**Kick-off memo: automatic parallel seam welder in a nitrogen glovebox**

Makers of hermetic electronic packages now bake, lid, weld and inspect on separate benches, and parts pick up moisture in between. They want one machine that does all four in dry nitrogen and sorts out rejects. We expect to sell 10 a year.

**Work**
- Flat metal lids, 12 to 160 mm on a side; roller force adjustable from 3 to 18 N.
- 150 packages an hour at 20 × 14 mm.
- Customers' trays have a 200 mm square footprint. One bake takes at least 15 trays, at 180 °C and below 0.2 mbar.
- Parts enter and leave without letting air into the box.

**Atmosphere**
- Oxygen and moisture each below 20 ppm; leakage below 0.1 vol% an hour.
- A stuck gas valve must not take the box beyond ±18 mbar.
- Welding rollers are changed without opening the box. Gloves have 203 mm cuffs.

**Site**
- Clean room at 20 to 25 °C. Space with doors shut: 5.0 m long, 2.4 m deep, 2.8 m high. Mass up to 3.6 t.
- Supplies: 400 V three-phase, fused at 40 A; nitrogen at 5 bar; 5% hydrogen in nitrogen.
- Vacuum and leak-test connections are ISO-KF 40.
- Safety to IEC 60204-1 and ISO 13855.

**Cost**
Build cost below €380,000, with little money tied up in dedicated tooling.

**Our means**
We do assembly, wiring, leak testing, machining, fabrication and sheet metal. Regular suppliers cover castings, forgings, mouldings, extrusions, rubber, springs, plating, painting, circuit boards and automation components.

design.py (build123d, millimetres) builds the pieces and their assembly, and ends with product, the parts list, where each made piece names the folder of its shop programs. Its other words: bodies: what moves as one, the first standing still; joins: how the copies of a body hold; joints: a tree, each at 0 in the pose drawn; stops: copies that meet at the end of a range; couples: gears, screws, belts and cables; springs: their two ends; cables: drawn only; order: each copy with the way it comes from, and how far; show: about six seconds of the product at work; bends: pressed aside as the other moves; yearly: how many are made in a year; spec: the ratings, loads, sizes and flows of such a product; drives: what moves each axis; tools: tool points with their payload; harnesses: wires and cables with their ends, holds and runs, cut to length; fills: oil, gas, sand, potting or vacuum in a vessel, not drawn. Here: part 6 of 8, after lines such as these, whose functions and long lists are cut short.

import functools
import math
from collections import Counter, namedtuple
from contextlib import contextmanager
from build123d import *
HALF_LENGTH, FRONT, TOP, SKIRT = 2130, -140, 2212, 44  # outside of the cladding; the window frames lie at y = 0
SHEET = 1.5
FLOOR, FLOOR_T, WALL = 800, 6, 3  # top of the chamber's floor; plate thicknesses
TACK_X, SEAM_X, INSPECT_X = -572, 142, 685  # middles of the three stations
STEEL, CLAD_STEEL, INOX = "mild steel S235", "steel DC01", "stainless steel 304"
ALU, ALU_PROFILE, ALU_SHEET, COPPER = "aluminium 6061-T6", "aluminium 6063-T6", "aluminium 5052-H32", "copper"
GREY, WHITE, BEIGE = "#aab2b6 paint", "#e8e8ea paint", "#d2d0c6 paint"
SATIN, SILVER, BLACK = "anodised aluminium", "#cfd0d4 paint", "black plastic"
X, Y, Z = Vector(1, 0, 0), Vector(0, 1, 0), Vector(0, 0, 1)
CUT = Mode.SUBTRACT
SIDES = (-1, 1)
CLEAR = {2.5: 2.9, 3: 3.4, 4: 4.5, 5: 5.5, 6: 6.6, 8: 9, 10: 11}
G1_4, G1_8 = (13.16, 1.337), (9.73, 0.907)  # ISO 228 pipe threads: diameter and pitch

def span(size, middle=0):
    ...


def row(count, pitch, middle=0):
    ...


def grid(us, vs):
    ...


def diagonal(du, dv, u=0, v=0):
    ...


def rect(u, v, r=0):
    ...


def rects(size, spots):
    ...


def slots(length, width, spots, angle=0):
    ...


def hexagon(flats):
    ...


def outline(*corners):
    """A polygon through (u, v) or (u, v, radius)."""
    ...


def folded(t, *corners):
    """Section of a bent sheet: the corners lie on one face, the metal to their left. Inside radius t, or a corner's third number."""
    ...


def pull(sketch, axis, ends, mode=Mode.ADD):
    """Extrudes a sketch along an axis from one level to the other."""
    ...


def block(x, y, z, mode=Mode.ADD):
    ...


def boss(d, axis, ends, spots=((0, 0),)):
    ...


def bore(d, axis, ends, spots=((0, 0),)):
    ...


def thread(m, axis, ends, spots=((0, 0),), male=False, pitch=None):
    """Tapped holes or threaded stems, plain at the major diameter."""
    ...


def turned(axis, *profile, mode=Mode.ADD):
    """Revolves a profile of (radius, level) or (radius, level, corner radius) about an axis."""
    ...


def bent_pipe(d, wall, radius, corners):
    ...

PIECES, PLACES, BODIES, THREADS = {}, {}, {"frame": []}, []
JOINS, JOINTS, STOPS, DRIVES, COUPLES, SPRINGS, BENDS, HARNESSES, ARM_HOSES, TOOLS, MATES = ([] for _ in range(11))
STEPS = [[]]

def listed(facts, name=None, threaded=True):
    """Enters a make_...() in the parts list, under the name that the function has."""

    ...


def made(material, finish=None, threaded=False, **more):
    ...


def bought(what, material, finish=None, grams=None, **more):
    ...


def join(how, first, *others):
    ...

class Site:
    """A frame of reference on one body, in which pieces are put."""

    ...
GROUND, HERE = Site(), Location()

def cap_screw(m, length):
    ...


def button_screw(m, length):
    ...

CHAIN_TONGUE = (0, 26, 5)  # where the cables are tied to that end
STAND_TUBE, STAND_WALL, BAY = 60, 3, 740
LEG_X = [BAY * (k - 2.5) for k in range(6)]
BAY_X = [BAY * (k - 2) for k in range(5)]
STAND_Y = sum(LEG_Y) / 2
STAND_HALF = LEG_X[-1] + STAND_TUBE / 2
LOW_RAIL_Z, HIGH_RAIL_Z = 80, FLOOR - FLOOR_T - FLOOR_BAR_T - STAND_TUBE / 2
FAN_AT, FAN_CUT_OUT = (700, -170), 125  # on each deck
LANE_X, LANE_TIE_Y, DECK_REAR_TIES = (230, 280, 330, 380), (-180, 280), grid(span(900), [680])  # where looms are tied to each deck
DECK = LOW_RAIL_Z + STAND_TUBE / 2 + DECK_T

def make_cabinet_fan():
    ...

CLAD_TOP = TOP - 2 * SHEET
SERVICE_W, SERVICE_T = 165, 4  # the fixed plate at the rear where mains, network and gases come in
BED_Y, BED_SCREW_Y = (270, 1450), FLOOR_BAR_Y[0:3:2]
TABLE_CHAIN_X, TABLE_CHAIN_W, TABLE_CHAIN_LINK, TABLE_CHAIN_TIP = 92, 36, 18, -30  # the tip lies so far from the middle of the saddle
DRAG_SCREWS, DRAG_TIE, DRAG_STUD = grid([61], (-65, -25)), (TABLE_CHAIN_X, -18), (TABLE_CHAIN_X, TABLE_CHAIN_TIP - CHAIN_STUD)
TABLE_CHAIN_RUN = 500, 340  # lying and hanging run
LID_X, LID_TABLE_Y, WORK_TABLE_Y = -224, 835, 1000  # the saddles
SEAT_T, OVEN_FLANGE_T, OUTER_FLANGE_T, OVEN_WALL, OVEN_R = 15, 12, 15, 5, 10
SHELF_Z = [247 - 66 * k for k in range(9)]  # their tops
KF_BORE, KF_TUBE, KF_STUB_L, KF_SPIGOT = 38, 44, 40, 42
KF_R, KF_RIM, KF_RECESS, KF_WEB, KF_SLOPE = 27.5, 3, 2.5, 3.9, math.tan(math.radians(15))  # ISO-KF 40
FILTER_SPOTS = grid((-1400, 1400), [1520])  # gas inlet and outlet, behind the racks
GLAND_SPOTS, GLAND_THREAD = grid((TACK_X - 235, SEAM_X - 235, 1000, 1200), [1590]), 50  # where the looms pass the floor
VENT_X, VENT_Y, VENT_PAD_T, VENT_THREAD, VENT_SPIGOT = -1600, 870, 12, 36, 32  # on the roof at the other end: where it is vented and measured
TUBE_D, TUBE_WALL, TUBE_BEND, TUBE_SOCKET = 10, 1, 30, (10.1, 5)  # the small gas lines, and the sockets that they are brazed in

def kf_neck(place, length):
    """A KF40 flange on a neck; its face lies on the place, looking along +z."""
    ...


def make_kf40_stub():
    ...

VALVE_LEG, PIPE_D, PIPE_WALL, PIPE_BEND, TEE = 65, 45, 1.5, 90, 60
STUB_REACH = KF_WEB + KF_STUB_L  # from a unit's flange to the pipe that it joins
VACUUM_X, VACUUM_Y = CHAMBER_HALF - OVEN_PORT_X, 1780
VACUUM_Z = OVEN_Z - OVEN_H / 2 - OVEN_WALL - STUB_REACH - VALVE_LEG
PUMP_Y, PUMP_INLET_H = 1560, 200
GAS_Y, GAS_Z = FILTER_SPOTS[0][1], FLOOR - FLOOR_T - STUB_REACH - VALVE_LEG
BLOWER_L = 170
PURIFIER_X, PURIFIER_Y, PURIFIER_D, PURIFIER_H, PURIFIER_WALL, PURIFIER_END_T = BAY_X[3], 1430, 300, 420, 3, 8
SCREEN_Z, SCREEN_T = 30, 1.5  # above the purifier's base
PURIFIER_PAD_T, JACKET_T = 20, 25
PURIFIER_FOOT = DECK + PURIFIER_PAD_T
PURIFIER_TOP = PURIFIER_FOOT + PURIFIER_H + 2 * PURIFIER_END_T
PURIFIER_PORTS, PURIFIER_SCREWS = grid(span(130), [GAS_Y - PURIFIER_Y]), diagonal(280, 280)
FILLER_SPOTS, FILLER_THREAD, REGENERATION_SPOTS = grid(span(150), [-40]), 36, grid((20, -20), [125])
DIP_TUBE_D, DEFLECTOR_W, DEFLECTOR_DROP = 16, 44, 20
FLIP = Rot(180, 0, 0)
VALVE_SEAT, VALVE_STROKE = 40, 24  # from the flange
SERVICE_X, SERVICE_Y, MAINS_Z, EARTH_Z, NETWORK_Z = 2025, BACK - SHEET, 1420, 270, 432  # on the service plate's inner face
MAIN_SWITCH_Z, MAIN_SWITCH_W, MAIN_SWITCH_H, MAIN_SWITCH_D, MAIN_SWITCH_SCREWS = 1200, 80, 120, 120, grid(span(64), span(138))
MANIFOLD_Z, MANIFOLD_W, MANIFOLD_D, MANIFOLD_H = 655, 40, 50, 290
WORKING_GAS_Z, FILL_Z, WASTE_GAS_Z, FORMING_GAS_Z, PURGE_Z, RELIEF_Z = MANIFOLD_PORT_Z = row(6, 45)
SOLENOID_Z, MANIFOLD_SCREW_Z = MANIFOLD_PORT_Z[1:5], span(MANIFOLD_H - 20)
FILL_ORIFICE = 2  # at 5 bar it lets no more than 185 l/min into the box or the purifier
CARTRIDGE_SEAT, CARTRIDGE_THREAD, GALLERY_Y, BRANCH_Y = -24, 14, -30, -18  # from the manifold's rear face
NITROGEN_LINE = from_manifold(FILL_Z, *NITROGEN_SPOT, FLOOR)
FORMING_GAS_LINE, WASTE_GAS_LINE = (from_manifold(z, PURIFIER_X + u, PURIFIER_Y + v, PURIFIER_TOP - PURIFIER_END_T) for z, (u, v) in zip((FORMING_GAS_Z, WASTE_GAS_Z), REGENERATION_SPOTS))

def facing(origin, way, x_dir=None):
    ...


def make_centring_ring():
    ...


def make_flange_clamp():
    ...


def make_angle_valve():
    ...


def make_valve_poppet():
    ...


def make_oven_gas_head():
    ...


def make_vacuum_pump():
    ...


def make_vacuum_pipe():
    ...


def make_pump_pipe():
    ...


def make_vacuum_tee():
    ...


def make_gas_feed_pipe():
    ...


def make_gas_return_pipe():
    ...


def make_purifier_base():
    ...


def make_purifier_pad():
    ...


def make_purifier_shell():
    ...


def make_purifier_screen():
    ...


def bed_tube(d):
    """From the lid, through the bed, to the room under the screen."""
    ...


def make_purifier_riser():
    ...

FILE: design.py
@made(INOX)
def make_purifier_dip_tube():
    return bed_tube(DIP_TUBE_D)


@made(INOX)
def make_purifier_baffle():
    half = DEFLECTOR_W / 2
    with BuildPart() as part:  # under the inlet, it spreads the jet over the bed
        pull(folded(SCREEN_T, (half, 0), (half, -DEFLECTOR_DROP), (-half, -DEFLECTOR_DROP), (-half, 0)), "y", span(DEFLECTOR_W))
    return part.part


@made(INOX)
def make_purifier_lid():
    faces = (-PURIFIER_END_T, 0)
    with BuildPart() as part:  # the beads are poured in, and sucked out, through two plugs
        boss(PURIFIER_D + 12, "z", faces)
        bore(40, "z", faces, PURIFIER_PORTS)
        bore(TUBE_SOCKET[0], "z", faces, REGENERATION_SPOTS)
        thread(FILLER_THREAD, "z", faces, FILLER_SPOTS, pitch=1.5)
    return part.part


def screw_in_probe(d, high, reach):
    with BuildPart() as part:
        pull(hexagon(24), "z", (0, 12))
        boss(d, "z", (12, high))
        thread(16, "z", (0, -12), male=True, pitch=1.5)
        boss(12, "z", (-reach, -12))
    return part.part


@bought("hexagon socket screw plug M36 x 1.5 with copper washer", INOX, grams=140)
def make_filler_plug():
    with BuildPart() as part:
        thread(FILLER_THREAD, "z", (0, -12), male=True, pitch=1.5)
        boss(FILLER_THREAD + 8, "z", (0, 5))
        pull(hexagon(19), "z", (5, -5), CUT)
    return part.part


@bought("laced heating jacket 230 V 1000 W, insulated 25 thick, with hood, thermostat and thermal fuse", "glass fibre felt", "#9a9da0 paint", 3400)
def make_purifier_heater():
    r, rim = PURIFIER_D / 2, PURIFIER_D / 2 + 7
    foot, hood = -PURIFIER_H - PURIFIER_END_T, 6
    with BuildPart() as part:  # it keeps the whole shell at 250 C against a loss of 400 W, and the middle of the bed passes 200 C in six hours
        turned("z", (r, foot), (r + JACKET_T, foot), (r + JACKET_T, JACKET_T, 12), (0, JACKET_T), (0, hood), (rim, hood), (rim, -PURIFIER_END_T), (r, -PURIFIER_END_T))
        bore(PIPE_D + 4, "z", (0, JACKET_T), PURIFIER_PORTS)
        bore(TUBE_D + 4, "z", (0, JACKET_T), REGENERATION_SPOTS)
    return part.part


@bought("gauge pressure sensor -25 to 25 mbar, 24 V 1 W, M16 x 1.5", INOX, grams=140)
def make_pressure_sensor():
    return screw_in_probe(27, 85, 16)


@bought("oxygen sensor 0 to 1000 ppm, 24 V 2 W, M16 x 1.5", INOX, grams=280)
def make_oxygen_sensor():
    return screw_in_probe(40, 85, 25)


@bought("dew point sensor 24 V 1 W, M16 x 1.5", INOX, grams=160)
def make_dew_point_sensor():
    return screw_in_probe(27, 85, 35)


@bought("gas-tight circulation blower 145 m3/h, 230 V 400 W, KF40 ports", ALU, SATIN, 3200)
def make_gas_blower():
    with BuildPart() as part:
        boss(170, "x", (30, BLOWER_L - 30), [(0, -55)])
        kf_neck(facing((0, 0, 0), -X), 31)
        kf_neck(facing((BLOWER_L, 0, 0), X), 31)
        bore(KF_BORE, "x", (0, BLOWER_L))
    return part.part


@bought("HEPA filter cartridge H13, 130 x 150, spigot 38", ALU, SATIN, 450)
def make_gas_filter():
    with BuildPart() as part:
        r = KF_BORE / 2 - 0.1
        turned("z", (17, -20), (r, -20), (r, 0), (65, 0), (65, 10), (62, 10), (62, 140), (65, 140), (65, 150), (0, 150), (0, 147), (59, 147), (59, 3), (17, 3))
        for angle in range(0, 180, 15):  # the pleats of its medium
            pull(slots(140, 6, [(0, 0)], angle), "z", (15, 135), CUT)
    return part.part


@bought("KF40 compression seal feedthrough for 45 insulated solid wires, FKM insert, with terminals on the air side", INOX, grams=480)
def make_heater_feedthrough():
    with BuildPart() as part:  # the mats' leads pass it unbroken, so no bare live metal lies in the vacuum
        kf_neck(HERE, 30)
        pull(hexagon(46), "z", (-30, -16))
        boss(KF_BORE + 1, "z", (-30, -KF_RECESS))
        boss(KF_BORE - 3, "z", (-KF_RECESS, STUB_REACH + OVEN_WALL))
    return part.part


GLAND_BORES, GLAND_H = (31, 25, 25, 25), 34


@functools.cache
def loom_gland(d):
    def build():
        with BuildPart() as part:
            thread(GLAND_THREAD, "z", (0, -15), male=True, pitch=1.5)
            turned("z", (0, 0), (26, 0), (26, GLAND_H, 5), (0, GLAND_H))
            for z in ((0, 6), (12, 26)):
                pull(hexagon(55), "z", z)
            bore(d, "z", (-15, GLAND_H))  # its insert has a hole for each cable
        return part.part

    facts = {"bought": f"gas-tight cable gland M50 x 1.5 with O-ring and split insert for a loom of {d}", "material": "brass C360", "finish": "nickel", "grams": 230}
    return listed(facts, f"Loom gland {d}")(build)


@bought("lock nut M50 x 1.5 for cable glands", "brass C360", "nickel", 45)
def make_gland_nut():
    with BuildPart() as part:
        pull(hexagon(60), "z", (-6, 0))
        thread(GLAND_THREAD, "z", (0, -6), pitch=1.5)
    return part.part


@made(STEEL, GREY)
def make_service_plate():
    faces, right = (0, SERVICE_T), HALF_LENGTH - SHEET - 8 - SERVICE_X
    with BuildPart() as part:
        block((HALF_LENGTH - SERVICE_W - SERVICE_X, right), faces, (SKIRT + 8, CLAD_TOP - 8))
        bore(24, "y", faces, [(0, MANIFOLD_Z + z) for z in MANIFOLD_PORT_Z])
        bore(CLEAR[6], "y", faces, [(0, MANIFOLD_Z + z) for z in MANIFOLD_SCREW_Z])
        thread(32, "y", faces, [(0, MAINS_Z)], pitch=1.5)
        pull(rect(span(MAIN_SWITCH_W + 2), span(MAIN_SWITCH_H + 2, MAIN_SWITCH_Z), 5), "y", faces, CUT)
        thread(4, "y", faces, [(u, MAIN_SWITCH_Z + v) for u, v in MAIN_SWITCH_SCREWS])
        thread(6, "y", faces, [(0, EARTH_Z)])
        thread(16, "y", faces, [(0, NETWORK_Z)], pitch=1.5)
    return part.part


MAIN_SWITCH = "enclosed rotary main switch 400 V 63 A, three poles, with N and PE terminals, flush mounting, handle for three padlocks"


@bought(MAIN_SWITCH, "PC V0", "#e2c21c plastic", 620)
def make_main_switch():
    with BuildPart() as part:  # IEC 60204-1, 5.3
        pull(rect(span(MAIN_SWITCH_W), span(MAIN_SWITCH_H), 6), "y", (-MAIN_SWITCH_D, 0))
        pull(rect(span(MAIN_SWITCH_W + 14), span(MAIN_SWITCH_H + 34), 6), "y", (0, 4))
        bore(CLEAR[4], "y", (0, 4), MAIN_SWITCH_SCREWS)
        bore(12.1, "y", (-20, 4))
    return part.part


@bought(MAIN_SWITCH, "PA6", "#d0281e plastic", 60)
def make_main_switch_handle():
    with BuildPart() as part:
        boss(12, "y", (-19.9, 4.1))
        boss(64, "y", (4.1, 14))
        pull(slots(60, 16, [(0, 0)], 90), "y", (14, 36))
        bore(8, "x", span(16), grid([25], row(3, 16)))
    return part.part


@bought("cable gland M32 x 1.5 for cables of 15 to 21", "PA6", "#8d9296 plastic", 40)
def make_mains_gland():
    with BuildPart() as part:
        thread(32, "y", (0, -8), male=True, pitch=1.5)
        pull(hexagon(36), "y", (0, 5))
        turned("y", (0, 5), (17, 5), (17, 30, 5), (0, 30))
        pull(hexagon(36), "y", (10, 22))
        bore(18.6, "y", (-8, 30))
    return part.part


@bought("Ethernet panel socket M12, D-coded, M16 x 1.5, with screened lead", "brass C360", "nickel", 25)
def make_network_socket():
    with BuildPart() as part:  # IEC 61076-2-101; the operator's computer plugs in here
        thread(16, "y", (0, -8), male=True, pitch=1.5)
        boss(13, "y", (-8, -18))
        pull(hexagon(19), "y", (0, 4))
        boss(15, "y", (4, 13))
        bore(12, "y", (4, 13))
        boss(8, "y", (4, 12))
        bore(1.2, "y", (5, 12), grid(span(3.5), span(3.5)))
    return part.part


@bought("earth stud M6 with nuts and toothed washers", "brass C360", grams=12)
def make_earth_stud():
    with BuildPart() as part:
        thread(6, "y", (0, SERVICE_T), male=True)
        boss(6, "y", (-20, 0))
        for y in (-5, -15):
            pull(hexagon(10), "y", (y, y + 5))
    return part.part


@made(INOX)
def make_gas_manifold():
    """From below, its rear ports are: nitrogen for the cylinders, nitrogen for the box, waste gas out, forming gas in, nitrogen to purge the purifier,
    and its relief out. Each has a valve on its seat. A gallery, which is always open to the purifier, joins the last three and the pressure sensor on top."""
    ports, left, foot = grid([0], MANIFOLD_PORT_Z), -MANIFOLD_W / 2, -MANIFOLD_H / 2
    sockets = grid([GALLERY_Y], (FILL_Z, FORMING_GAS_Z, WASTE_GAS_Z))
    with BuildPart() as part:
        block(span(MANIFOLD_W), (-MANIFOLD_D, 0), span(MANIFOLD_H))
        thread(G1_4[0], "y", (0, -11), ports, pitch=G1_4[1])
        thread(6, "y", (0, -14), grid([0], MANIFOLD_SCREW_Z))
        bore(6, "y", (0, CARTRIDGE_SEAT), grid([0], (WORKING_GAS_Z, FILL_Z, WASTE_GAS_Z, RELIEF_Z)))
        bore(FILL_ORIFICE, "y", (0, CARTRIDGE_SEAT), grid([0], (FORMING_GAS_Z, PURGE_Z)))
        bore(10, "z", (-foot, FORMING_GAS_Z), [(0, GALLERY_Y)])
        thread(16, "z", (-foot, -foot - 14), [(0, GALLERY_Y)], pitch=1.5)
        bore(14.5, "y", (-MANIFOLD_D, CARTRIDGE_SEAT), ports)
        thread(16, "y", (-MANIFOLD_D, CARTRIDGE_THREAD - MANIFOLD_D), ports, pitch=1.5)
        bore(5, "z", (foot, WORKING_GAS_Z), [(0, GALLERY_Y)])  # behind the dump valve: for the cylinders
        thread(G1_8[0], "z", (foot, foot + 8), [(0, GALLERY_Y)], pitch=G1_8[1])
        bore(FILL_ORIFICE, "x", (left, 0), sockets[:1])
        bore(TUBE_D - 2 * TUBE_WALL, "x", (left, 0), sockets[1:])
        bore(TUBE_SOCKET[0], "x", (left, left + TUBE_SOCKET[1]), sockets)
        bore(5, "x", (left, 0), [(BRANCH_Y, WORKING_GAS_Z)])  # ahead of it: for the ovens, the angle valves and the ejectors
        thread(G1_8[0], "x", (left, left + 8), [(BRANCH_Y, WORKING_GAS_Z)], pitch=G1_8[1])
    return part.part


def cartridge_valve():
    with BuildPart() as part:
        pull(hexagon(22), "y", (-8, 0))
        pull(rect(span(32), span(32), 5), "y", (-50, -8))
        thread(16, "y", (0, CARTRIDGE_THREAD - 3), male=True, pitch=1.5)
        boss(9, "y", (0, MANIFOLD_D + CARTRIDGE_SEAT))
    return part.part


@bought("cartridge solenoid valve 24 V 8 W, normally closed, seat 6, M16 x 1.5", INOX, BLACK, 140)
def make_gas_valve():
    return cartridge_valve()


@bought("3/2 cartridge dump valve 24 V 7 W, vents its outlet without current, with position switch, M16 x 1.5", INOX, BLACK, 160)
def make_dump_valve():
    return cartridge_valve()


@bought("cartridge relief valve, opens at 0.4 bar, 300 l/min at 0.5 bar, seat 6, M16 x 1.5", INOX, grams=110)
def make_purifier_relief_valve():
    with BuildPart() as part:
        pull(hexagon(22), "y", (-8, 0))
        boss(19, "y", (-38, -8))
        thread(16, "y", (0, CARTRIDGE_THREAD - 3), male=True, pitch=1.5)
        boss(9, "y", (0, MANIFOLD_D + CARTRIDGE_SEAT))
    return part.part


@bought("gauge pressure sensor -1 to 1 bar, 24 V 1 W, M16 x 1.5", INOX, grams=140)
def make_purifier_pressure_sensor():
    return screw_in_probe(27, 85, 13)


def vent_valve(d):
    """Screwed into the roof, with a spigot for the extraction hose above the cladding."""
    thread(VENT_THREAD, "z", (0, -11), male=True, pitch=1.5)
    pull(hexagon(46), "z", (0, 12))
    turned("z", (0, 12), (d / 2, 12), (d / 2, 75, 6), (VENT_SPIGOT / 2, 75), (VENT_SPIGOT / 2, 130), (0, 130))
    for ends in ((-11, 25), (130, 65)):
        bore(27, "z", ends)


@bought("two-way relief valve DN25, opens at 12 mbar, 400 l/min at 15 mbar, M36 x 1.5", ALU, SATIN, 420)
def make_relief_valve():
    with BuildPart() as part:
        vent_valve(70)
    return part.part


@bought("direct-acting solenoid exhaust valve DN25, 24 V 9 W, normally closed, with non-return flap, M36 x 1.5", ALU, SATIN, 620)
def make_exhaust_valve():
    with BuildPart() as part:
        vent_valve(54)
        pull(rect(span(36), span(36, 45), 5), "x", (-52, -20))
    return part.part


@made(INOX)
def make_nitrogen_line():
    return bent_pipe(TUBE_D, TUBE_WALL, TUBE_BEND, NITROGEN_LINE)


@made(INOX)
def make_forming_gas_line():
    return bent_pipe(TUBE_D, TUBE_WALL, TUBE_BEND, FORMING_GAS_LINE)


@made(INOX)
def make_waste_gas_line():
    return bent_pipe(TUBE_D, TUBE_WALL, TUBE_BEND, WASTE_GAS_LINE)


def seal(face):
    face.put(make_centring_ring, HERE, Z * 260)


def clamp(face, *flanges):
    join("clamp", face.wrap(make_flange_clamp, Pos(0, 0, KF_WEB / 2)), *flanges)


def couple(face, flange, make):
    """Clamps a unit, which has its own flange on its origin, to a flange's face."""
    seal(face)
    unit = face.put(make, Pos(0, 0, KF_WEB) * FLIP, Z * 260)
    clamp(face, flange, unit)
    return unit


def fit_valve(name, at, stub, way, lift):
    """An angle valve below a stub, with its side port toward way and its poppet lifted so far. Gives that port's face and the valve."""
    face = GROUND.at(facing(at, -Z, way))
    body = face.at(Pos(0, 0, KF_WEB) * FLIP)
    poppet = body.joint(name + " valve", "slide", -Z, (-lift, VALVE_STROKE - lift), Pos(0, 0, -VALVE_SEAT - lift))
    seal(face)
    unit = face.step([body.copy(make_angle_valve), poppet.copy(make_valve_poppet)], Z * 260)
    poppet.drive(unit, 400, 600, 100)
    clamp(face, stub, unit[0])
    return face.at(facing((VALVE_LEG, 0, KF_WEB + VALVE_LEG), X)), unit[0]


def pipe_stub(face, pipe):
    """The stub of a pipe that meets a face."""
    stub = face.put(make_kf40_stub, Pos(0, 0, STUB_REACH) * FLIP, Z * -20)
    join("weld", pipe, stub)
    return stub


def fit_gas_loop(stubs):
    """Left filter, valve, blower, purifier, valve, right filter. The pipes are TIG welded in place. Gives the purifier's lid."""
    column = GROUND.at(Pos(PURIFIER_X, PURIFIER_Y, 0))
    column.put(make_purifier_pad, Pos(0, 0, DECK), Z * 10, Y * 700)
    with column.aside("purifier", Z * 10, Y * 700):
        shell = column.put(make_purifier_shell, Pos(0, 0, PURIFIER_FOOT + PURIFIER_END_T))
        bed = Pos(0, 0, PURIFIER_FOOT + PURIFIER_END_T + SCREEN_Z)
        with column.aside("purifier lid", Z * PURIFIER_H):
            lid = column.put(make_purifier_lid, Pos(0, 0, PURIFIER_TOP))
            tubes = [column.put(make, bed * Pos(*at), Z * -30) for make, at in ((make_purifier_riser, PURIFIER_PORTS[1]), (make_purifier_dip_tube, REGENERATION_SPOTS[0]))]
            join("weld", lid, *tubes, column.put(make_purifier_baffle, Pos(*PURIFIER_PORTS[0], PURIFIER_TOP - PURIFIER_END_T), Z * -30))
        join("weld", column.put(make_purifier_screen, bed, Z * -60), shell, *tubes)
        join("weld", shell, lid, column.put(make_purifier_base, Pos(0, 0, PURIFIER_FOOT), Z * -30))
        column.put_all(make_filler_plug, [Pos(*at, PURIFIER_TOP) for at in FILLER_SPOTS], Z * 30)
    column.fasten(cap_screw(6, 35), "+z", PURIFIER_FOOT + PURIFIER_END_T, PURIFIER_SCREWS, Z * 480)
    ways = [(X * -s * 5, Z * 3, Y * 85, Z * -200, X * s * 2900) for s in SIDES]
    for s, way, make, at, floor_at, stub in zip(SIDES, ways, (make_gas_feed_pipe, make_gas_return_pipe), PURIFIER_PORTS, FILTER_SPOTS, stubs):
        side, unit = fit_valve(make.piece.lower().removesuffix(" pipe"), (*floor_at, FLOOR - FLOOR_T - KF_STUB_L), stub, X * -s, VALVE_STROKE)
        if s < 0:
            seal(side)
            blower = GROUND.put(make_gas_blower, Pos(side.point(0, 0, KF_WEB)), X * 10, Z * -100)
            clamp(side, unit, blower)
            side, unit = side.at(Pos(0, 0, KF_WEB + BLOWER_L)), blower
        seal(side)
        with GROUND.aside(make.piece.lower(), *way):
            pipe = column.put(make, facing((*at, GAS_Z), Y * s, X * s))
            end = pipe_stub(side, pipe)
        join("weld", lid, pipe)
        clamp(side, unit, end)
    return lid


def fit_gas_supply(socket, lid):
    """The small lines are silver brazed in their sockets before the valves go in."""
    lines = [GROUND.put(make, HERE, Z * rise, Y * 20, X * -100, Y * 700) for make, rise in ((make_nitrogen_line, -110), (make_forming_gas_line, 12), (make_waste_gas_line, 12))]
    site = GROUND.at(Pos(SERVICE_X, SERVICE_Y, MANIFOLD_Z))
    join("solder", site.put(make_gas_manifold, HERE, X * 10, Y * -100, Z * -200, X * 300), *lines)
    join("solder", socket, lines[0])
    join("solder", lid, *lines[1:])
    site.fasten(button_screw(6, 16), "+y", SERVICE_T, grid([0], MANIFOLD_SCREW_Z))
    for make, ports in ((make_purifier_relief_valve, [RELIEF_Z]), (make_gas_valve, SOLENOID_Z), (make_dump_valve, [WORKING_GAS_Z])):
        site.put_all(make, [Pos(0, -MANIFOLD_D, z) for z in ports], Y * -40, Z * -150, X * 300)
    site.put(make_purifier_pressure_sensor, Pos(0, GALLERY_Y, MANIFOLD_H / 2), Z * 20, Y * -100, X * 300)
    GROUND.wrap(make_purifier_heater, Pos(PURIFIER_X, PURIFIER_Y, PURIFIER_TOP))


def fit_vacuum_line(oven_ports, decks):
    ends = []
    for (_, name, _), (top, (bottom, stub), *leads) in zip(OVENS, oven_ports):
        couple(*top, make_oven_gas_head)
        for port in leads:
            couple(*port, make_heater_feedthrough)
        ends.append(fit_valve(name + " vacuum", bottom.point(0, 0, 0), stub, Y, 0))
    pump = GROUND.put(make_vacuum_pump, Pos(0, PUMP_Y, DECK), Z * 10, Y * 900)
    JOINS.extend([pump, deck, "rests"] for deck in decks)
    ends.append((GROUND.at(facing((0, PUMP_Y, DECK + PUMP_INLET_H), Y)), pump))
    for face, _ in ends:
        seal(face)
    with GROUND.aside("vacuum line", Y * 1600):
        tee = GROUND.put(make_vacuum_tee, Pos(0, VACUUM_Y, VACUUM_Z))
        pipes = [GROUND.put(make_vacuum_pipe, facing((s * VACUUM_X, VACUUM_Y, VACUUM_Z), Z * s, X * -s), X * s * 30) for s in SIDES]
        pipes.append(GROUND.put(make_pump_pipe, facing((0, VACUUM_Y, DECK + PUMP_INLET_H), -X, -Y), Z * -30))
        join("weld", tee, *pipes)
        stubs = [pipe_stub(face, pipe) for (face, _), pipe in zip(ends, pipes)]
    for (face, unit), stub in zip(ends, stubs):
        clamp(face, unit, stub)


def fit_floor_ports(floor):
    for at in FILTER_SPOTS:
        join("rests", floor, GROUND.put(make_gas_filter, Pos(*at, FLOOR), Z * 100, Y * -1900))
    for at, d in zip(GLAND_SPOTS, GLAND_BORES):
        GROUND.put(loom_gland(d), Pos(*at, FLOOR), Z * 100, Y * -1900)
    GROUND.put_all(make_gland_nut, [Pos(*at, FLOOR - FLOOR_T) for at in GLAND_SPOTS], Z * -150, Y * 500)


# ================================================================ electrics behind the cabinet doors
PANEL_Y, PANEL_W, PANEL_H, PANEL_T, PANEL_FOOT = 500, 2100, 515, 2.5, 100
PANEL_SCREWS = grid((-1000, -300, 300, 1000), [PANEL_FOOT / 2])
PANEL_HANGER_X, PANEL_HANGER_T, PANEL_HANGER_REACH, PANEL_HANGER_Z = LEG_X[1:5], 6, 82, PANEL_H - 20  # four cross tubes of the stand hold its upper edge
PANEL_HANGER_SCREWS = [(x - math.copysign(PANEL_HANGER_REACH, x), PANEL_HANGER_Z) for x in PANEL_HANGER_X]
DIN_L, DIN_W, DIN_H, DIN_Z = 2000, 35, 7.5, (95, 455)  # EN 60715 top-hat rail 35 x 7.5
DIN_SCREW_X = row(10, 210)
FIELD, TERMINAL_Y, TERMINAL_STEP = 30, 460, 18  # each unit has fields of terminals toward the duct, in line with its slots
DUCT_H, DUCT_D, DUCT_SLOT, DUCT_SLOT_X = 80, 120, 24, range(-960, 961, FIELD)
DUCT_Z, DUCT_BEND = DECK + 285, 60  # its middle, and the radius on which cables leave it
BOARD_X, BOARD_SIZE, BOARD_T, BOARD_SEAT = 214, (160, 100), 1.6, 20
BOARD_SCREWS = diagonal(150, 90)
CELL_NETS = [("+5V", f"CELL{k}_P", f"CELL{k}_N", "0V") for k in range(1, 5)]
BOARD_PLUGS = {  # what each serves, its place along the lower edge, and its nets
    "J1": ("24 V", -62, ("+24V", "0V")),
    "J2": ("tack load cells", -39.5, CELL_NETS[0] + CELL_NETS[1]),
    "J3": ("seam load cells", -5.5, CELL_NETS[2] + CELL_NETS[3]),
    "J4": ("PLC", 28.5, ("FORCE1", "FORCE2", "FORCE3", "FORCE4", "0V", "FIRE1", "FIRE2", "0V")),
    "J5": ("tack inverter", 51, ("TRIGGER1_N", "TRIGGER1_P")),
    "J6": ("seam inverter", 62, ("TRIGGER2_N", "TRIGGER2_P")),
}
RailUnit = namedtuple("RailUnit", "fields high deep columns rows pitch")  # the last three: the terminals of one field
RAIL_UNITS = {
    "Circuit breakers": RailUnit(8, 85, 76, 3, 2, 9),
    "Safety contactors": RailUnit(4, 85, 97, 3, 1, 9),
    "Branch breakers": RailUnit(8, 85, 76, 3, 2, 9),
    "Power supply": RailUnit(3, 125, 128, 3, 2, 9),
    "Safety relay": RailUnit(7, 100, 115, 2, 8, 5),
    "Controller": RailUnit(13, 100, 76, 3, 12, 3.5),
    "Heater relays": RailUnit(7, 100, 110, 2, 7, 5),
    "Valve terminal": RailUnit(9, 105, 76, 1, 6, 8),
    "Terminal strip": RailUnit(16, 90, 76, 3, 4, 9),
    "Servo drive": RailUnit(5, 150, 180, 2, 8, 5),
    "Stepper drive": RailUnit(4, 150, 100, 2, 8, 5),
}
INVERTER_X, SUPPLY_Y = (-860, -620), 900
DECK_PANEL_TAPS = [(u - math.copysign(STAND_HALF / 2, u), PANEL_Y + v - STAND_Y) for u, v in PANEL_SCREWS]  # both decks are drilled alike
DECK_PURIFIER_TAPS = [(PURIFIER_X + u - STAND_HALF / 2, PURIFIER_Y + v - STAND_Y) for u, v in PURIFIER_SCREWS]


@made("galvanised steel DX51D", "zinc steel")
def make_mounting_plate():
    with BuildPart() as part:
        pull(folded(PANEL_T, (25, PANEL_H), (0, PANEL_H), (0, 0), (PANEL_FOOT, 0)), "x", span(PANEL_W))
        thread(4, "y", (0, PANEL_T), grid(DIN_SCREW_X, DIN_Z))
        bore(CLEAR[5], "z", (0, PANEL_T), PANEL_SCREWS)
        bore(CLEAR[6], "y", (0, PANEL_T), PANEL_HANGER_SCREWS)  # wide for their M5 screws, as the hangers are welded
        pull(slots(120, 40, grid(BAY_X[1:4], [35])), "y", (0, PANEL_T), CUT)  # the fans' air reaches the drives here
    return part.part


@made(STEEL, GREY)
def make_panel_hanger():
    half, reach, top = STAND_TUBE / 2 - 2 * STAND_WALL, PANEL_HANGER_REACH, HIGH_RAIL_Z - STAND_TUBE / 2 - DECK - PANEL_HANGER_Z
    with BuildPart() as part:
        pull(outline((-half, top), (half, top), (reach + 18, 12, 6), (reach + 18, -9, 6), (reach - 30, -9, 6), (-half, top - 25, 6)), "y", span(PANEL_HANGER_T))
        thread(5, "y", span(PANEL_HANGER_T), [(reach, 0)])
    return part.part


@bought("top-hat rail 35 x 7.5, 2000 long", "galvanised steel DX51D", "zinc steel", 660)
def make_top_hat_rail():
    half = [(0, 13.5), (1 - DIN_H, 13.5), (1 - DIN_H, DIN_W / 2), (-DIN_H, DIN_W / 2), (-DIN_H, 12.5), (-1, 12.5)]
    with BuildPart() as part:
        pull(outline(*half, *[(u, -v) for u, v in half[::-1]]), "x", span(DIN_L))
        bore(CLEAR[4], "y", (-1, 0), grid(DIN_SCREW_X, [0]))
    return part.part


@bought("self-adhesive slotted wiring duct 80 x 120, 2000 long", "PVC", "#8d9296 plastic", 1550)
def make_wiring_duct():
    with BuildPart() as part:
        block(span(DIN_L), (-DUCT_D, 0), span(DUCT_H))
        block(span(DIN_L), (2 - DUCT_D, -2), span(DUCT_H - 4), CUT)
        pull(rects((DUCT_SLOT, DUCT_D - 10), grid(DUCT_SLOT_X, [-DUCT_D / 2])), "z", span(DUCT_H), CUT)
    return part.part


def rail_housing(width, high, deep):
    """A housing with a foot that snaps on the rail."""
    block(span(width), (-deep, 0), span(high))
    for s in SIDES:
        lip = s * (DIN_W / 2 + 0.05)
        pull(outline((0, lip), (1.05, lip), (1.05, lip - s * 0.6), (4, lip), (4, lip + s * 1.2), (0, lip + s * 1.2)), "x", span(40))


def terminals(unit, field_x):
    """The places of one field's terminals, as (x, y) on its unit."""
    return grid(row(unit.columns, unit.pitch, field_x), row(unit.rows, unit.pitch, TERMINAL_Y - PANEL_Y + DIN_H))


def rail_unit(name, toggles=False, vented=False):
    """Modules side by side, with a step above and below their front."""
    unit = RAIL_UNITS[name]
    width, front, fields = unit.fields * FIELD, -unit.deep, row(unit.fields, FIELD)
    entries = [(x, TERMINAL_Y - PANEL_Y + DIN_H) for field_x in fields for x in row(unit.columns, unit.pitch, field_x)]
    with BuildPart() as part:
        rail_housing(width, unit.high, unit.deep)
        for s in SIDES:
            edge = s * unit.high / 2
            block(span(width), (front, front + TERMINAL_STEP), (edge, edge - s * TERMINAL_STEP), CUT)
            pull(rects((0.6 * unit.pitch, (unit.rows - 0.4) * unit.pitch), entries), "z", (edge, edge - s), CUT)
        pull(rects((1, unit.high), grid(row(unit.fields - 1, FIELD), [0])), "y", (front, front + 1), CUT)
        if toggles:
            pull(rects((FIELD - 6, 8), grid(fields, [6])), "y", (front, front - 10))
        if vented:
            pull(rects((FIELD - 10, 3), grid(fields, row(5, 10))), "y", (front, front + 2), CUT)
    return part.part


@bought("row of circuit breakers 400 V: three poles of 40 A, one of 6 A; with 30 mA earth leakage trip four of 6 A 1P+N and one of 6 A 3P+N", "PA6", "#d9d9d4 plastic", 1800)
def make_circuit_breakers():
    return rail_unit("Circuit breakers", toggles=True)


@bought("pair of safety contactors 400 V 50 A, coils 24 V", "PA6", "#55585a plastic", 1200)
def make_safety_contactors():
    return rail_unit("Safety contactors")


@bought("row of branch circuit breakers: 400 V nine poles of 10 A; 24 V two of 10 A, one of 4 A, three of 2 A", "PA6", "#d9d9d4 plastic", 1600)
def make_branch_breakers():
    return rail_unit("Branch breakers", toggles=True)


@bought("power supply 230 V to 24 V 480 W", ALU, SATIN, 1500)
def make_power_supply():
    return rail_unit("Power supply", vented=True)


@bought("modular safety relay 24 V 6 W, two channels", "PA6", "#e2c21c plastic", 650)
def make_safety_relay():
    return rail_unit("Safety relay")


@bought("motion and vision PLC 24 V 30 W with digital, analogue and thermocouple inputs", "PC", BLACK, 1600)
def make_controller():
    return rail_unit("Controller")


@bought("solid-state relays 230 V 10 A, twelve channels, those of the shelves fused 2 A and behind a contactor", "PA6", BLACK, 1800)
def make_heater_relays():
    return rail_unit("Heater relays")


@bought("solenoid valve terminal 24 V 16 W, 16 stations in two pressure zones, with regulator and two vacuum ejectors", ALU, SATIN, 1900)
def make_valve_terminal():
    return rail_unit("Valve terminal")


@bought("terminal strip 400 V, 48 four-level spring terminals with earth terminals", "PA6", "#8d9296 plastic", 1900)
def make_terminal_strip():
    return rail_unit("Terminal strip")


@bought("four-axis servo drive 230 V 1500 W with safe torque off, brake output and 24 V logic supply", "PC", BLACK, 3200)
def make_servo_drive():
    return rail_unit("Servo drive", vented=True)


@bought("six-axis closed-loop stepper drive 24 V 100 W with separate logic supply", "PC", BLACK, 1000)
def make_stepper_drive():
    return rail_unit("Stepper drive", vented=True)


@bought("circuit board carrier 170 x 110 for top-hat rail", "PA6", "#3f7d4a plastic", 120)
def make_board_carrier():
    with BuildPart() as part:
        rail_housing(170, 110, BOARD_SEAT)
        block(span(140), (-BOARD_SEAT, -4), span(104), CUT)
        thread(3, "y", (-BOARD_SEAT, 8 - BOARD_SEAT), BOARD_SCREWS)
    return part.part


@made("FR4", "#1f6b3a plastic")
def make_weld_control_board():
    with BuildPart() as part:  # it amplifies the four load cells and fires the two inverters
        pull(rect(span(BOARD_SIZE[0]), span(BOARD_SIZE[1])), "z", (0, BOARD_T))
        bore(3.2, "z", (0, BOARD_T), BOARD_SCREWS)
    return part.part


def cased_unit(width, deep, high):
    with BuildPart() as part:
        pull(rect(span(width), (10, high), 4), "y", span(deep))
        boss(25, "z", (0, 10), grid(span(width - 50), span(deep - 60)))
        pull(slots(width - 60, 5, grid([0], range(40, high - 30, 16))), "y", (deep / 2, deep / 2 - 3), CUT)
    return part.part


@bought("weld inverter 400 V 6 kW, 8 kHz, current regulated, with weld monitor and Ethernet", CLAD_STEEL, BEIGE, 18000)
def make_weld_inverter():
    return cased_unit(190, 500, 330)


@bought("robot control unit 230 V 1000 W with two-channel emergency and protective stop inputs and safe zones", CLAD_STEEL, SILVER, 15000)
def make_robot_control_unit():
    return cased_unit(450, 350, 250)

def fit_electrics(decks):
    upper = ((make_circuit_breakers, -855), (make_safety_contactors, -645), (make_branch_breakers, -435), (make_controller, -90), (make_heater_relays, 450), (make_valve_terminal, 720), (make_board_carrier, BOARD_X))
    lower = ((make_terminal_strip, -645), (make_power_supply, -330), *[(make_servo_drive, x) for x in row(3, 180)], (make_safety_relay, 390), *[(make_stepper_drive, x) for x in span(150, 690)])
    panel = GROUND.at(Pos(0, PANEL_Y, DECK))
    with panel.aside("electrics", Z * 8, X * -3300):
        join("glue", panel.put(make_mounting_plate), panel.put(make_wiring_duct, Pos(0, 0, DUCT_Z - DECK), Y * -30))
        rails = panel.put_all(make_top_hat_rail, [Pos(0, 0, z) for z in DIN_Z], Y * -30)
        panel.fasten(button_screw(4, 8), "-y", -1, grid(DIN_SCREW_X, DIN_Z))
        for rail, z, units in zip(rails, DIN_Z, (lower, upper)):
            join("snap", rail, *[panel.put(make, Pos(x, -DIN_H, z), Y * -30) for make, x in units])
        board = panel.at(Pos(BOARD_X, -DIN_H - BOARD_SEAT, DIN_Z[1]) * Rot(90, 0, 0))
        board.put(make_weld_control_board, HERE, Z * 30)
        board.fasten(button_screw(3, 6), "+z", BOARD_T, BOARD_SCREWS)
        wire_cabinet()
    panel.fasten(button_screw(5, 10), "+z", PANEL_T, PANEL_SCREWS, Z * 50)
    panel.fasten(button_screw(5, 10), "+y", PANEL_T, PANEL_HANGER_SCREWS, Y * 50)
    switch = GROUND.at(Pos(SERVICE_X, SERVICE_Y + SERVICE_T, MAIN_SWITCH_Z))
    handle = switch.joint("main switch", "hinge", Y, (0, 90))
    handle.entry["holds_by"] = switch.step([switch.copy(make_main_switch), handle.copy(make_main_switch_handle)], Y * 150)
    switch.fasten(button_screw(4, 8), "+y", 4, MAIN_SWITCH_SCREWS)
    GROUND.put(make_mains_gland, Pos(SERVICE_X, SERVICE_Y + SERVICE_T, MAINS_Z), Y * 30)
    GROUND.put(make_network_socket, Pos(SERVICE_X, SERVICE_Y + SERVICE_T, NETWORK_Z), Y * 30)
    GROUND.put(make_earth_stud, Pos(SERVICE_X, SERVICE_Y, EARTH_Z), Y * -100)
    for deck, x in zip(decks, span(STAND_HALF)):
        join("snap", deck, GROUND.put(make_cabinet_fan, Pos(x + FAN_AT[0], STAND_Y + FAN_AT[1], DECK), Z * 80))
    for deck, make, xs in zip(decks, (make_weld_inverter, make_robot_control_unit), (INVERTER_X, BAY_X[3:4])):
        join("rests", deck, *GROUND.put_all(make, [Pos(x, SUPPLY_Y, DECK) for x in xs], Z * 10, Y * 1400))


# ================================================================ cables and hoses
# loaded: the nets that carry the amps; light: the other cores. A net that starts with a dot belongs to the unit that the cable serves.
Cable = namedtuple("Cable", "kind d amps loaded light", defaults=(0, "", ""))
ENCODER, BUS = "+5V 0V .DATA_P .DATA_N", ".TX_P .TX_N .RX_P .RX_N"
MAINS = Cable("5x10 cable", 18.4, 35, "IN1 IN2 IN3", "N PE")
INVERTER_FEEDS = {k: Cable("4x1.5 cable", 8, 9, f"WELDER{k}_1 WELDER{k}_2 WELDER{k}_3", "PE") for k in (1, 2)}
WELD_PRIMARY = Cable("3x2.5 screened cable", 9, 12, ".A .B", "PE")
# Each servo has a screened power cable for 600 V, on an M17 or an S-coded M12 plug for 630 V, and a screened encoder cable of its own.
RAIL_SERVO = Cable("6x0.75 screened cable", 8.1, 4.5, ".U .V .W", "PE .BRAKE_P .BRAKE_N")
TABLE_SERVO = Cable("4x0.34 screened cable", 5.7, 1.7, ".U .V .W", "PE")
SMALL_SERVO = TABLE_SERVO._replace(amps=1)
CARRIED_SERVO = Cable("4x0.25 screened chain cable", 5.3, 1, ".U .V .W", "PE")
FEEDBACK = Cable("4x0.14 screened chain cable", 4.4, light=ENCODER)
TURN_SERVO = Cable("4x0.14 screened PTFE chain cable", 4.1, 1, ".U .V .W", "PE")  # thin walls: the table's chain bends it on 7.5 diameters
TURN_FEEDBACK = Cable(TURN_SERVO.kind, TURN_SERVO.d, light=ENCODER)
PLACER_FEEDBACK = Cable("5x0.14 chain cable", 4.2, light=".HOME " + ENCODER)
ROBOT_STOPS = Cable("8x0.14 cable", 4.9, 0.05, "+24V 0V", ".EMERGENCY_A .EMERGENCY_B .PROTECTIVE_A .PROTECTIVE_B .STOPPED_A .STOPPED_B")
HEAD_STEPPER = Cable("8x0.14 cable", 4.9, 1.5, ".A1 .A2 .B1 .B2", ENCODER)
BRAKED_STEPPER = Cable("6x0.14 chain cable", 4.5, 0.8, ".A1 .A2 .B1 .B2", ".BRAKE 0V")
SMALL_STEPPER = Cable("4x0.14 chain cable", 3.9, 0.7, ".A1 .A2 .B1 .B2")
CAMERA_LINK = Cable("6x0.14 screened chain cable", 4.9, 0.2, "+24V 0V", BUS)
FIELD_BUS = Cable("6x0.25 screened cable", 6.1, 1, "+24V 0V", BUS)
ETHERNET = Cable("4x0.14 screened cable", 4.4, light=BUS)
SENSOR = Cable("3x0.14 chain cable", 3.5, 0.05, "+24V 0V", ".SIGNAL")
SWITCHES = Cable("5x0.14 cable", 4.2, 0.05, "+24V 0V", ".HOME .NEAR .FAR")
REED_SWITCHES = Cable("4x0.14 cable", 3.9, 0.05, "+24V 0V", ".OPEN .SHUT")
CLAMP_SWITCHES = REED_SWITCHES._replace(kind="4x0.14 chain cable")
DOOR_SENSOR = Cable("4x0.14 cable", 3.9, 0.05, "+24V 0V", ".SHUT_A .SHUT_B")
GAUGE_CONTACT = Cable("2x0.14 cable", 3.5, 0.2, "BAKE_ENABLE BAKE_COIL")
PILOT = Cable("4x0.14 cable", 3.9, 0.3, ".COIL 0V", "+24V .SIGNAL")
CURTAIN_LINK = Cable("4x0.14 cable", 3.9, 0.13, "+24V 0V", ".CLEAR_A .CLEAR_B")
SMALL_LOAD = Cable("2x0.14 chain cable", 3.5, 0.4, ".ON 0V")
LIGHTING = Cable("2x0.5 cable", 5, 2.5, "LIGHT 0V")
HOSE, SUPPLY_HOSE = Cable("PU hose 4x2.5", 4), Cable("PU hose 8x5", 8)
MATS = range(1, len(SHELF_Z) + 1)
NEUTRALS = "N PUMP_N BLOWER_N REGENERATE_N BAKE_N".split()
CORE_COLOURS = "white brown green yellow grey pink red black violet orange".split()
WIRE_D = {0.25: 1.5, 0.5: 1.7, 0.75: 2.3, 1.5: 3, 2.5: 3.7, 4: 4.2, 6: 4.8, 10: 6.1, 25: 8.7, 70: 13.3}
WELD_AMPS = 250  # r.m.s. along a seam: 1 kA for 5 ms in 80; the inverters are limited to it
PLUG_L = {"M8": 30, "M12": 40, "M12 power": 46, "M17": 52, "M23": 64, "pluggable": 10, "ring": 11, "spring": 2}  # how far each stands out
LOOSE_LIFT = 1.4  # a bundle of unlike cables lies so much higher on its tie
DROP_D = 16  # the thickest bundle that one field takes
Drop = namedtuple("Drop", "x above end unit free sizes")  # a branch from the duct: its free terminals and the wires that it has
TAKEN_FIELDS = Counter()


def bundle_d(sizes):
    return max(sum(sorted(sizes)[-2:]), 1.2 * math.hypot(*sizes) * (len(sizes) > 2))


def single_phase(live, amps, own_neutral=True):
    """A load behind an earth leakage trip has a neutral of its own, which returns through that trip."""
    return Cable("3x0.75 cable", 5.7, amps, f"{live} {live}_N" if own_neutral else f"{live} N", "PE")


def site_of(copy):
    piece, _, k = copy.rpartition("-")
    return Site(PLACES[piece][int(k) - 1])


def smooth_way(points, first, last):
    """Arcs through points, leaving and arriving along two axes. Gives their length and the places that the cable is led through."""
    chords = [(b - a).normalized() for a, b in zip(points, points[1:])]
    ways = [first * math.copysign(1, first.dot(chords[0])), *[(a + b).normalized() for a, b in zip(chords, chords[1:])], last * math.copysign(1, last.dot(chords[-1]))]
    length, led = 0, []
    for a, b, chord, out, into in zip(points, points[1:], chords, ways, ways[1:]):
        reach = (b - a).length / 3 / math.cos(math.radians(chord.get_angle(out) + chord.get_angle(into)) / 4) ** 2
        arc = Edge.make_bezier(a, a + out * reach, b - into * reach, b)
        length += arc.length
        led += [arc @ 0.3, arc @ 0.7, b]
    return [math.ceil(length), *[[round(v, 1) for v in p] for p in led[:-1]]]


class Loom:
    """A harness, laid after the latest step or the copy that it names. Each run is written from a unit toward the cabinet, as far as a place that is laid already.
    Plugs and ties are placed in the frame of their copy; all else in the frame of self.site."""

    def __init__(self, name, site=GROUND, after=None):
        self.site, self.ends, self.holds, self.runs, self.cables, self.wires = site, {}, {}, [], [], []
        self.stops, self.onward, self.links, self.drops, self.pins, self.mouth = {}, {}, [], [], Counter(), None
        HARNESSES.append({"name": name, "after": after or STEPS[-1][-1]["put"][0], "ends": self.ends, "holds": self.holds, "runs": self.runs, "cables": self.cables, "wires": self.wires})

    def __enter__(self):
        return self

    def stop(self, title, site, at, along, off=Vector()):
        name = f"{title.lower().replace('-', ' ')}/{len(self.stops) + 1}"
        self.stops[name] = Vector(site.point(*at)), Vector(site.way(along.normalized())), Vector(site.way(off))
        return name, {"at": site.point(*at), "along": site.way(along.normalized())}

    def plug(self, copy, by, at, out, pin_row=None, **more):
        site, out = site_of(copy), out.normalized()
        name, _ = self.stop(copy, site, Vector(at) + out * PLUG_L.get(by.rsplit(" ", 1)[0], 0), out)
        self.ends[name] = {"on": copy, "by": by, "at": site.point(*at), "out": site.way(out), **({"row": site.way(pin_row)} if pin_row else {}), **more}
        return name

    def open_end(self, at, out):
        """Where a cable goes on, outside the machine."""
        name, where = self.stop("supply", self.site, at, out)
        self.ends[name] = {"by": "open", "at": where["at"], "out": where["along"]}
        return name

    def hold(self, title, site, at, along, off=Vector(), **how):
        name, where = self.stop(title, site, at, along, off)
        self.holds[name] = {**how, **where}
        return name

    def tie(self, copy, at, along, off, **more):
        """at lies on a face, and the bundle on its off side."""
        return self.hold("tie " + copy, site_of(copy), at, along, off, tie=copy, **more)

    def tape(self, copy, at, along, off=Z, **more):
        """On sealed walls and bought units, which may not be drilled."""
        return self.hold("tape " + copy, self.site, at, along, off, by="tape", on=copy, **more)

    def fork(self, at, along):
        return self.hold("breakout", self.site, at, along)

    def run(self, *via, **more):
        """Stops, points between them and, where a drive moves the run, its length. Gives the first stop."""
        stops = [v for v in via if isinstance(v, str)]
        self.onward.update(zip(stops, stops[1:]))
        self.runs.append({"via": [Vector(self.site.point(*v)) if isinstance(v, tuple) else v for v in via], **more})
        return stops[0]

    def chain(self, towed, chain, lying, *onward, **when):
        """From a tie on the piece that tows an energy chain, through the chain, and on."""
        fixed, site = self.tie(chain, CHAIN_TONGUE, -Y, Z, **when), site_of(chain)
        end = (site.frame.inverse() * Pos(self.stops[towed][0])).position
        self.holds[towed]["along"] = site.way(-Y)
        self.run(fixed, *onward)
        return self.run(towed, round(2 * lying + CHAIN_TONGUE[1] + end.Y + math.pi * (end.Z - 3 * CHAIN_TONGUE[2]) / 2), fixed, chain=True)

    def pin(self, end):
        self.pins[end] += 1
        return str(self.pins[end])

    def cable(self, cable, unit, source):
        nets = [(net, cable.amps) for net in cable.loaded.split()] + [(net, 0) for net in cable.light.split()]
        unit, source = (self.terminal(end, len(nets), [cable.d]) for end in (unit, source))
        cores = []
        for (net, amps), colour in zip(nets, CORE_COLOURS * 2):
            name = f"{self.ends[unit]['on']} {net[1:]}" if net.startswith(".") else net
            cores.append([name, self.pin(unit), self.pin(source), "green-yellow" if net == "PE" else "blue" if net in NEUTRALS else colour, amps])
        self.cables.append({"kind": cable.kind, "d": cable.d, "from": unit, "to": source, **({"cores": cores} if cores else {})})
        self.links.append((unit, source, cable.d))

    def wire(self, nets, a, b, mm2, colour, amps=0, looped=False):
        """looped: at b, each wire shares a twin ferrule with the one that brings its net there."""
        nets = nets.split()
        a, b = (self.terminal(end, len(nets), [WIRE_D[mm2]] * len(nets)) for end in (a, b))
        for net in nets:
            source = next(w[1] for w in reversed(self.wires) if w[0] == net) if looped else f"{b}.{self.pin(b)}"
            self.wires.append([net, f"{a}.{self.pin(a)}", source, f"{mm2} mm2 {colour}", amps])
            self.links.append((a, b, WIRE_D[mm2]))

    def feed(self, cable, source, *via, **more):
        """A run from a unit, and its cable from a unit in the cabinet."""
        self.cable(cable, self.run(*via, **more), source)
        return via[0]

    def servo(self, power, drive, motor, sockets, out, *via):
        """Power and encoder cable, side by side from a motor's two sockets to the first hold."""
        plugs = [self.plug(motor, by, at, out) for by, at in zip(("M12 power 4", "M8 4"), sockets)]
        first = next(k for k, v in enumerate(via) if isinstance(v, str))
        beside = Vector(site_of(motor).way(Vector(sockets[1]) - Vector(sockets[0]))) / 2
        self.feed(power, drive, plugs[0], *via)
        self.feed(FEEDBACK, drive, plugs[1], *[Vector(self.site.point(*v)) + beside for v in via[:first]], via[first])

    def air(self, hoses, end):
        for _ in range(hoses):
            self.cable(HOSE, end, VALVES)

    def terminal(self, name, cores, sizes):
        """The end of that name; or else a plug of the board, or a field of a unit in the cabinet that has room for so many cores (none: a hose)."""
        if name in self.ends:
            return name
        if name in BOARD_PLUGS:
            self.ends[name] = {"board": BOARD, "ref": name, "keyed": "coding pins", "fitted_in_place": True}
            back = Vector(site_of(BOARD).point(BOARD_PLUGS[name][1], -BOARD_SIZE[1] / 2 - PLUG_L["pluggable"], BOARD_T + 4))
            self.stops[name] = back, -Z, Vector()
            self.drops.append(Drop(FIELD * round(back.X / FIELD), 1, name, name, [], []))
            return name
        roomy = (drop for drop in self.drops if drop.unit == name and len(drop.free) >= (cores or 1) and bundle_d(drop.sizes + sizes) <= DROP_D)
        drop = next(roomy, None) or self.next_field(name, "spring" if cores else "fitting")
        drop.sizes.extend(sizes)
        pins = self.ends[drop.end]["pins"]
        for _ in range(cores or 1):
            pins[str(len(pins) + 1)] = drop.free.pop(0)
        return drop.end

    def close_fields(self, unit):
        """What follows goes to another field of that unit."""
        for drop in self.drops:
            if drop.unit == unit:
                drop.free.clear()

    def next_field(self, copy, by):
        unit, site = RAIL_UNITS[copy.rpartition("-")[0]], site_of(copy)
        x, above = row(unit.fields, FIELD)[TAKEN_FIELDS[copy]], math.copysign(1, site.frame.position.Z - DUCT_Z)
        TAKEN_FIELDS[copy] += 1
        edge = -above * unit.high / 2
        end = self.plug(copy, by, (x, TERMINAL_Y - site.frame.position.Y, edge), Z * -above, Y, pitch=unit.pitch, pins={}, fitted_in_place=True)
        self.drops.append(Drop(round(site.frame.position.X + x), above, end, copy, [site.point(*at, edge) for at in terminals(unit, x)], []))
        return self.drops[-1]

    def duct_mouth(self, side, lane):
        self.side, self.lane_y = side, PANEL_Y - 18 - 21 * lane
        self.mouth = self.hold("tape duct", GROUND, (side * (DIN_L / 2 - 3), self.lane_y, DUCT_Z - DUCT_H / 2 + 2), X, Z, by="tape", on="Wiring duct-1")
        return self.mouth

    def deck_lane(self, side, lane):
        """Forward along the deck and round the mounting plate into the duct's end. Gives the rear tie."""
        front, rear = (self.tie(f"Stand deck-{1 + (side > 0)}", (side * LANE_X[lane], y, 0), Y, Z) for y in LANE_TIE_Y)
        bow = Vector(side * (STAND_HALF / 2 + LANE_X[lane] - 20), PANEL_Y - 10 - 21 * lane, (DECK + DUCT_Z) / 2)
        return self.run(rear, front, bow, self.duct_mouth(side, lane))

    def floor_gland(self, k, *onward):
        """Gives the breakout above it."""
        site = GROUND.at(Pos(*GLAND_SPOTS[k], FLOOR))
        gland = self.hold("gland", site, (0, 0, GLAND_H / 2), Z, by=site.nearest(loom_gland(GLAND_BORES[k]).piece))
        return self.run(self.hold("breakout", site, (0, 0, 2 * GLAND_H), Z), gland, *onward)

    def lay_duct(self):
        """Along the duct from its mouth, with a sweep through a slot to each field."""
        self.site, last = GROUND, self.mouth
        drops = sorted(self.drops, reverse=self.side > 0)
        for drop in drops:
            x = drop.x + self.side * DUCT_BEND
            ahead = self.side * (self.stops[last][0].X - x)
            if drop is not drops[-1] and ahead > 0:
                last = self.run(self.fork((x, self.lane_y, DUCT_Z), X), last, **(IN_DUCT if ahead > 2 * DUCT_BEND else {}))
            straight = [(x, self.lane_y, DUCT_Z + drop.above * 3)] if drop is drops[-1] and ahead > FIELD else []
            bow = DUCT_BEND * (1 - math.sqrt(0.5))
            self.run(drop.end, (drop.x, TERMINAL_Y, DUCT_Z + drop.above * DUCT_BEND), (drop.x + self.side * bow, (TERMINAL_Y + self.lane_y) / 2, DUCT_Z + drop.above * bow), *straight, last)

    def lay_links(self):
        """Single wires from unit to unit: a trunk in the duct, and a branch square to it for each field."""
        first, *between, final = sorted(self.drops)
        last = [(first.x, TERMINAL_Y, DUCT_Z), first.end]
        for x in sorted({drop.x for drop in between}):
            last = [self.run(self.fork((x, TERMINAL_Y, DUCT_Z), X), *last, dressed=True)]
            for drop in between:
                if drop.x == x:
                    self.run(drop.end, *last, dressed=True)
        self.run(final.end, (final.x, TERMINAL_Y, DUCT_Z), *last, dressed=True)

    def way(self, stop):
        return [stop, *self.way(self.onward[stop])] if stop in self.onward else [stop]

    def __exit__(self, *error):
        """Lifts each hold by half its bundle, and cuts each run to the length of its way."""
        if self.mouth:
            self.lay_duct()
        elif self.drops:
            self.lay_links()
        passing, middle = {stop: [] for stop in (*self.ends, *self.holds)}, {}
        for a, b, d in self.links:
            a, b = self.way(a), self.way(b)
            for stop in {*a} ^ {*b} | {next(s for s in a if s in b)}:
                passing[stop].append(d)
        for stop, (at, _, off) in self.stops.items():
            middle[stop] = at + off * (bundle_d(passing[stop]) / 2 + 0.3)
        for stop, hold in self.holds.items():
            hold["at"] = [round(v, 1) for v in middle[stop]]
        for run in self.runs:
            via, last, between = [], None, []
            if len(run) == 1 and len(passing[run["via"][0]]) > 3 and run["via"][0] in self.holds:
                run["cover"] = "ties"
            for item in run["via"]:
                if not isinstance(item, str):
                    between.append(item)
                    continue
                if last and not {"dressed", "in"} & {*run} and all(isinstance(v, Vector) for v in between):
                    between = smooth_way([middle[last], *between, middle[item]], self.stops[last][1], self.stops[item][1])
                via += [list(v) if isinstance(v, Vector) else v for v in between] + [item]
                last, between = item, []
            run["via"] = via


PLC, STRIP, VALVES, BOARD, FLOOR_PLATE = "Controller-1", "Terminal strip-1", "Valve terminal-1", "Weld control board-1", "Chamber floor-1"
SAFETY = "Safety relay-1"
IN_DUCT = {"in": "Wiring duct-1"}


def wire_table(loom, x, onward):
    """Gives the tie at the moving end of a table's chain."""
    station = loom.site
    towed = loom.tie(station.nearest("Table drag bracket", x, WORK_TABLE_Y), (*DRAG_TIE, 0), Y, -Z)
    bed_tape = loom.tape(station.nearest("Tack bed" if station.frame.position.X == TACK_X else "Seam bed"), (x + TABLE_CHAIN_X, BED_Y[1] - 30, 0), Y)
    return loom.chain(towed, station.nearest("Table energy chain", x + TABLE_CHAIN_X, WORK_TABLE_Y), TABLE_CHAIN_RUN[0], bed_tape, *onward)
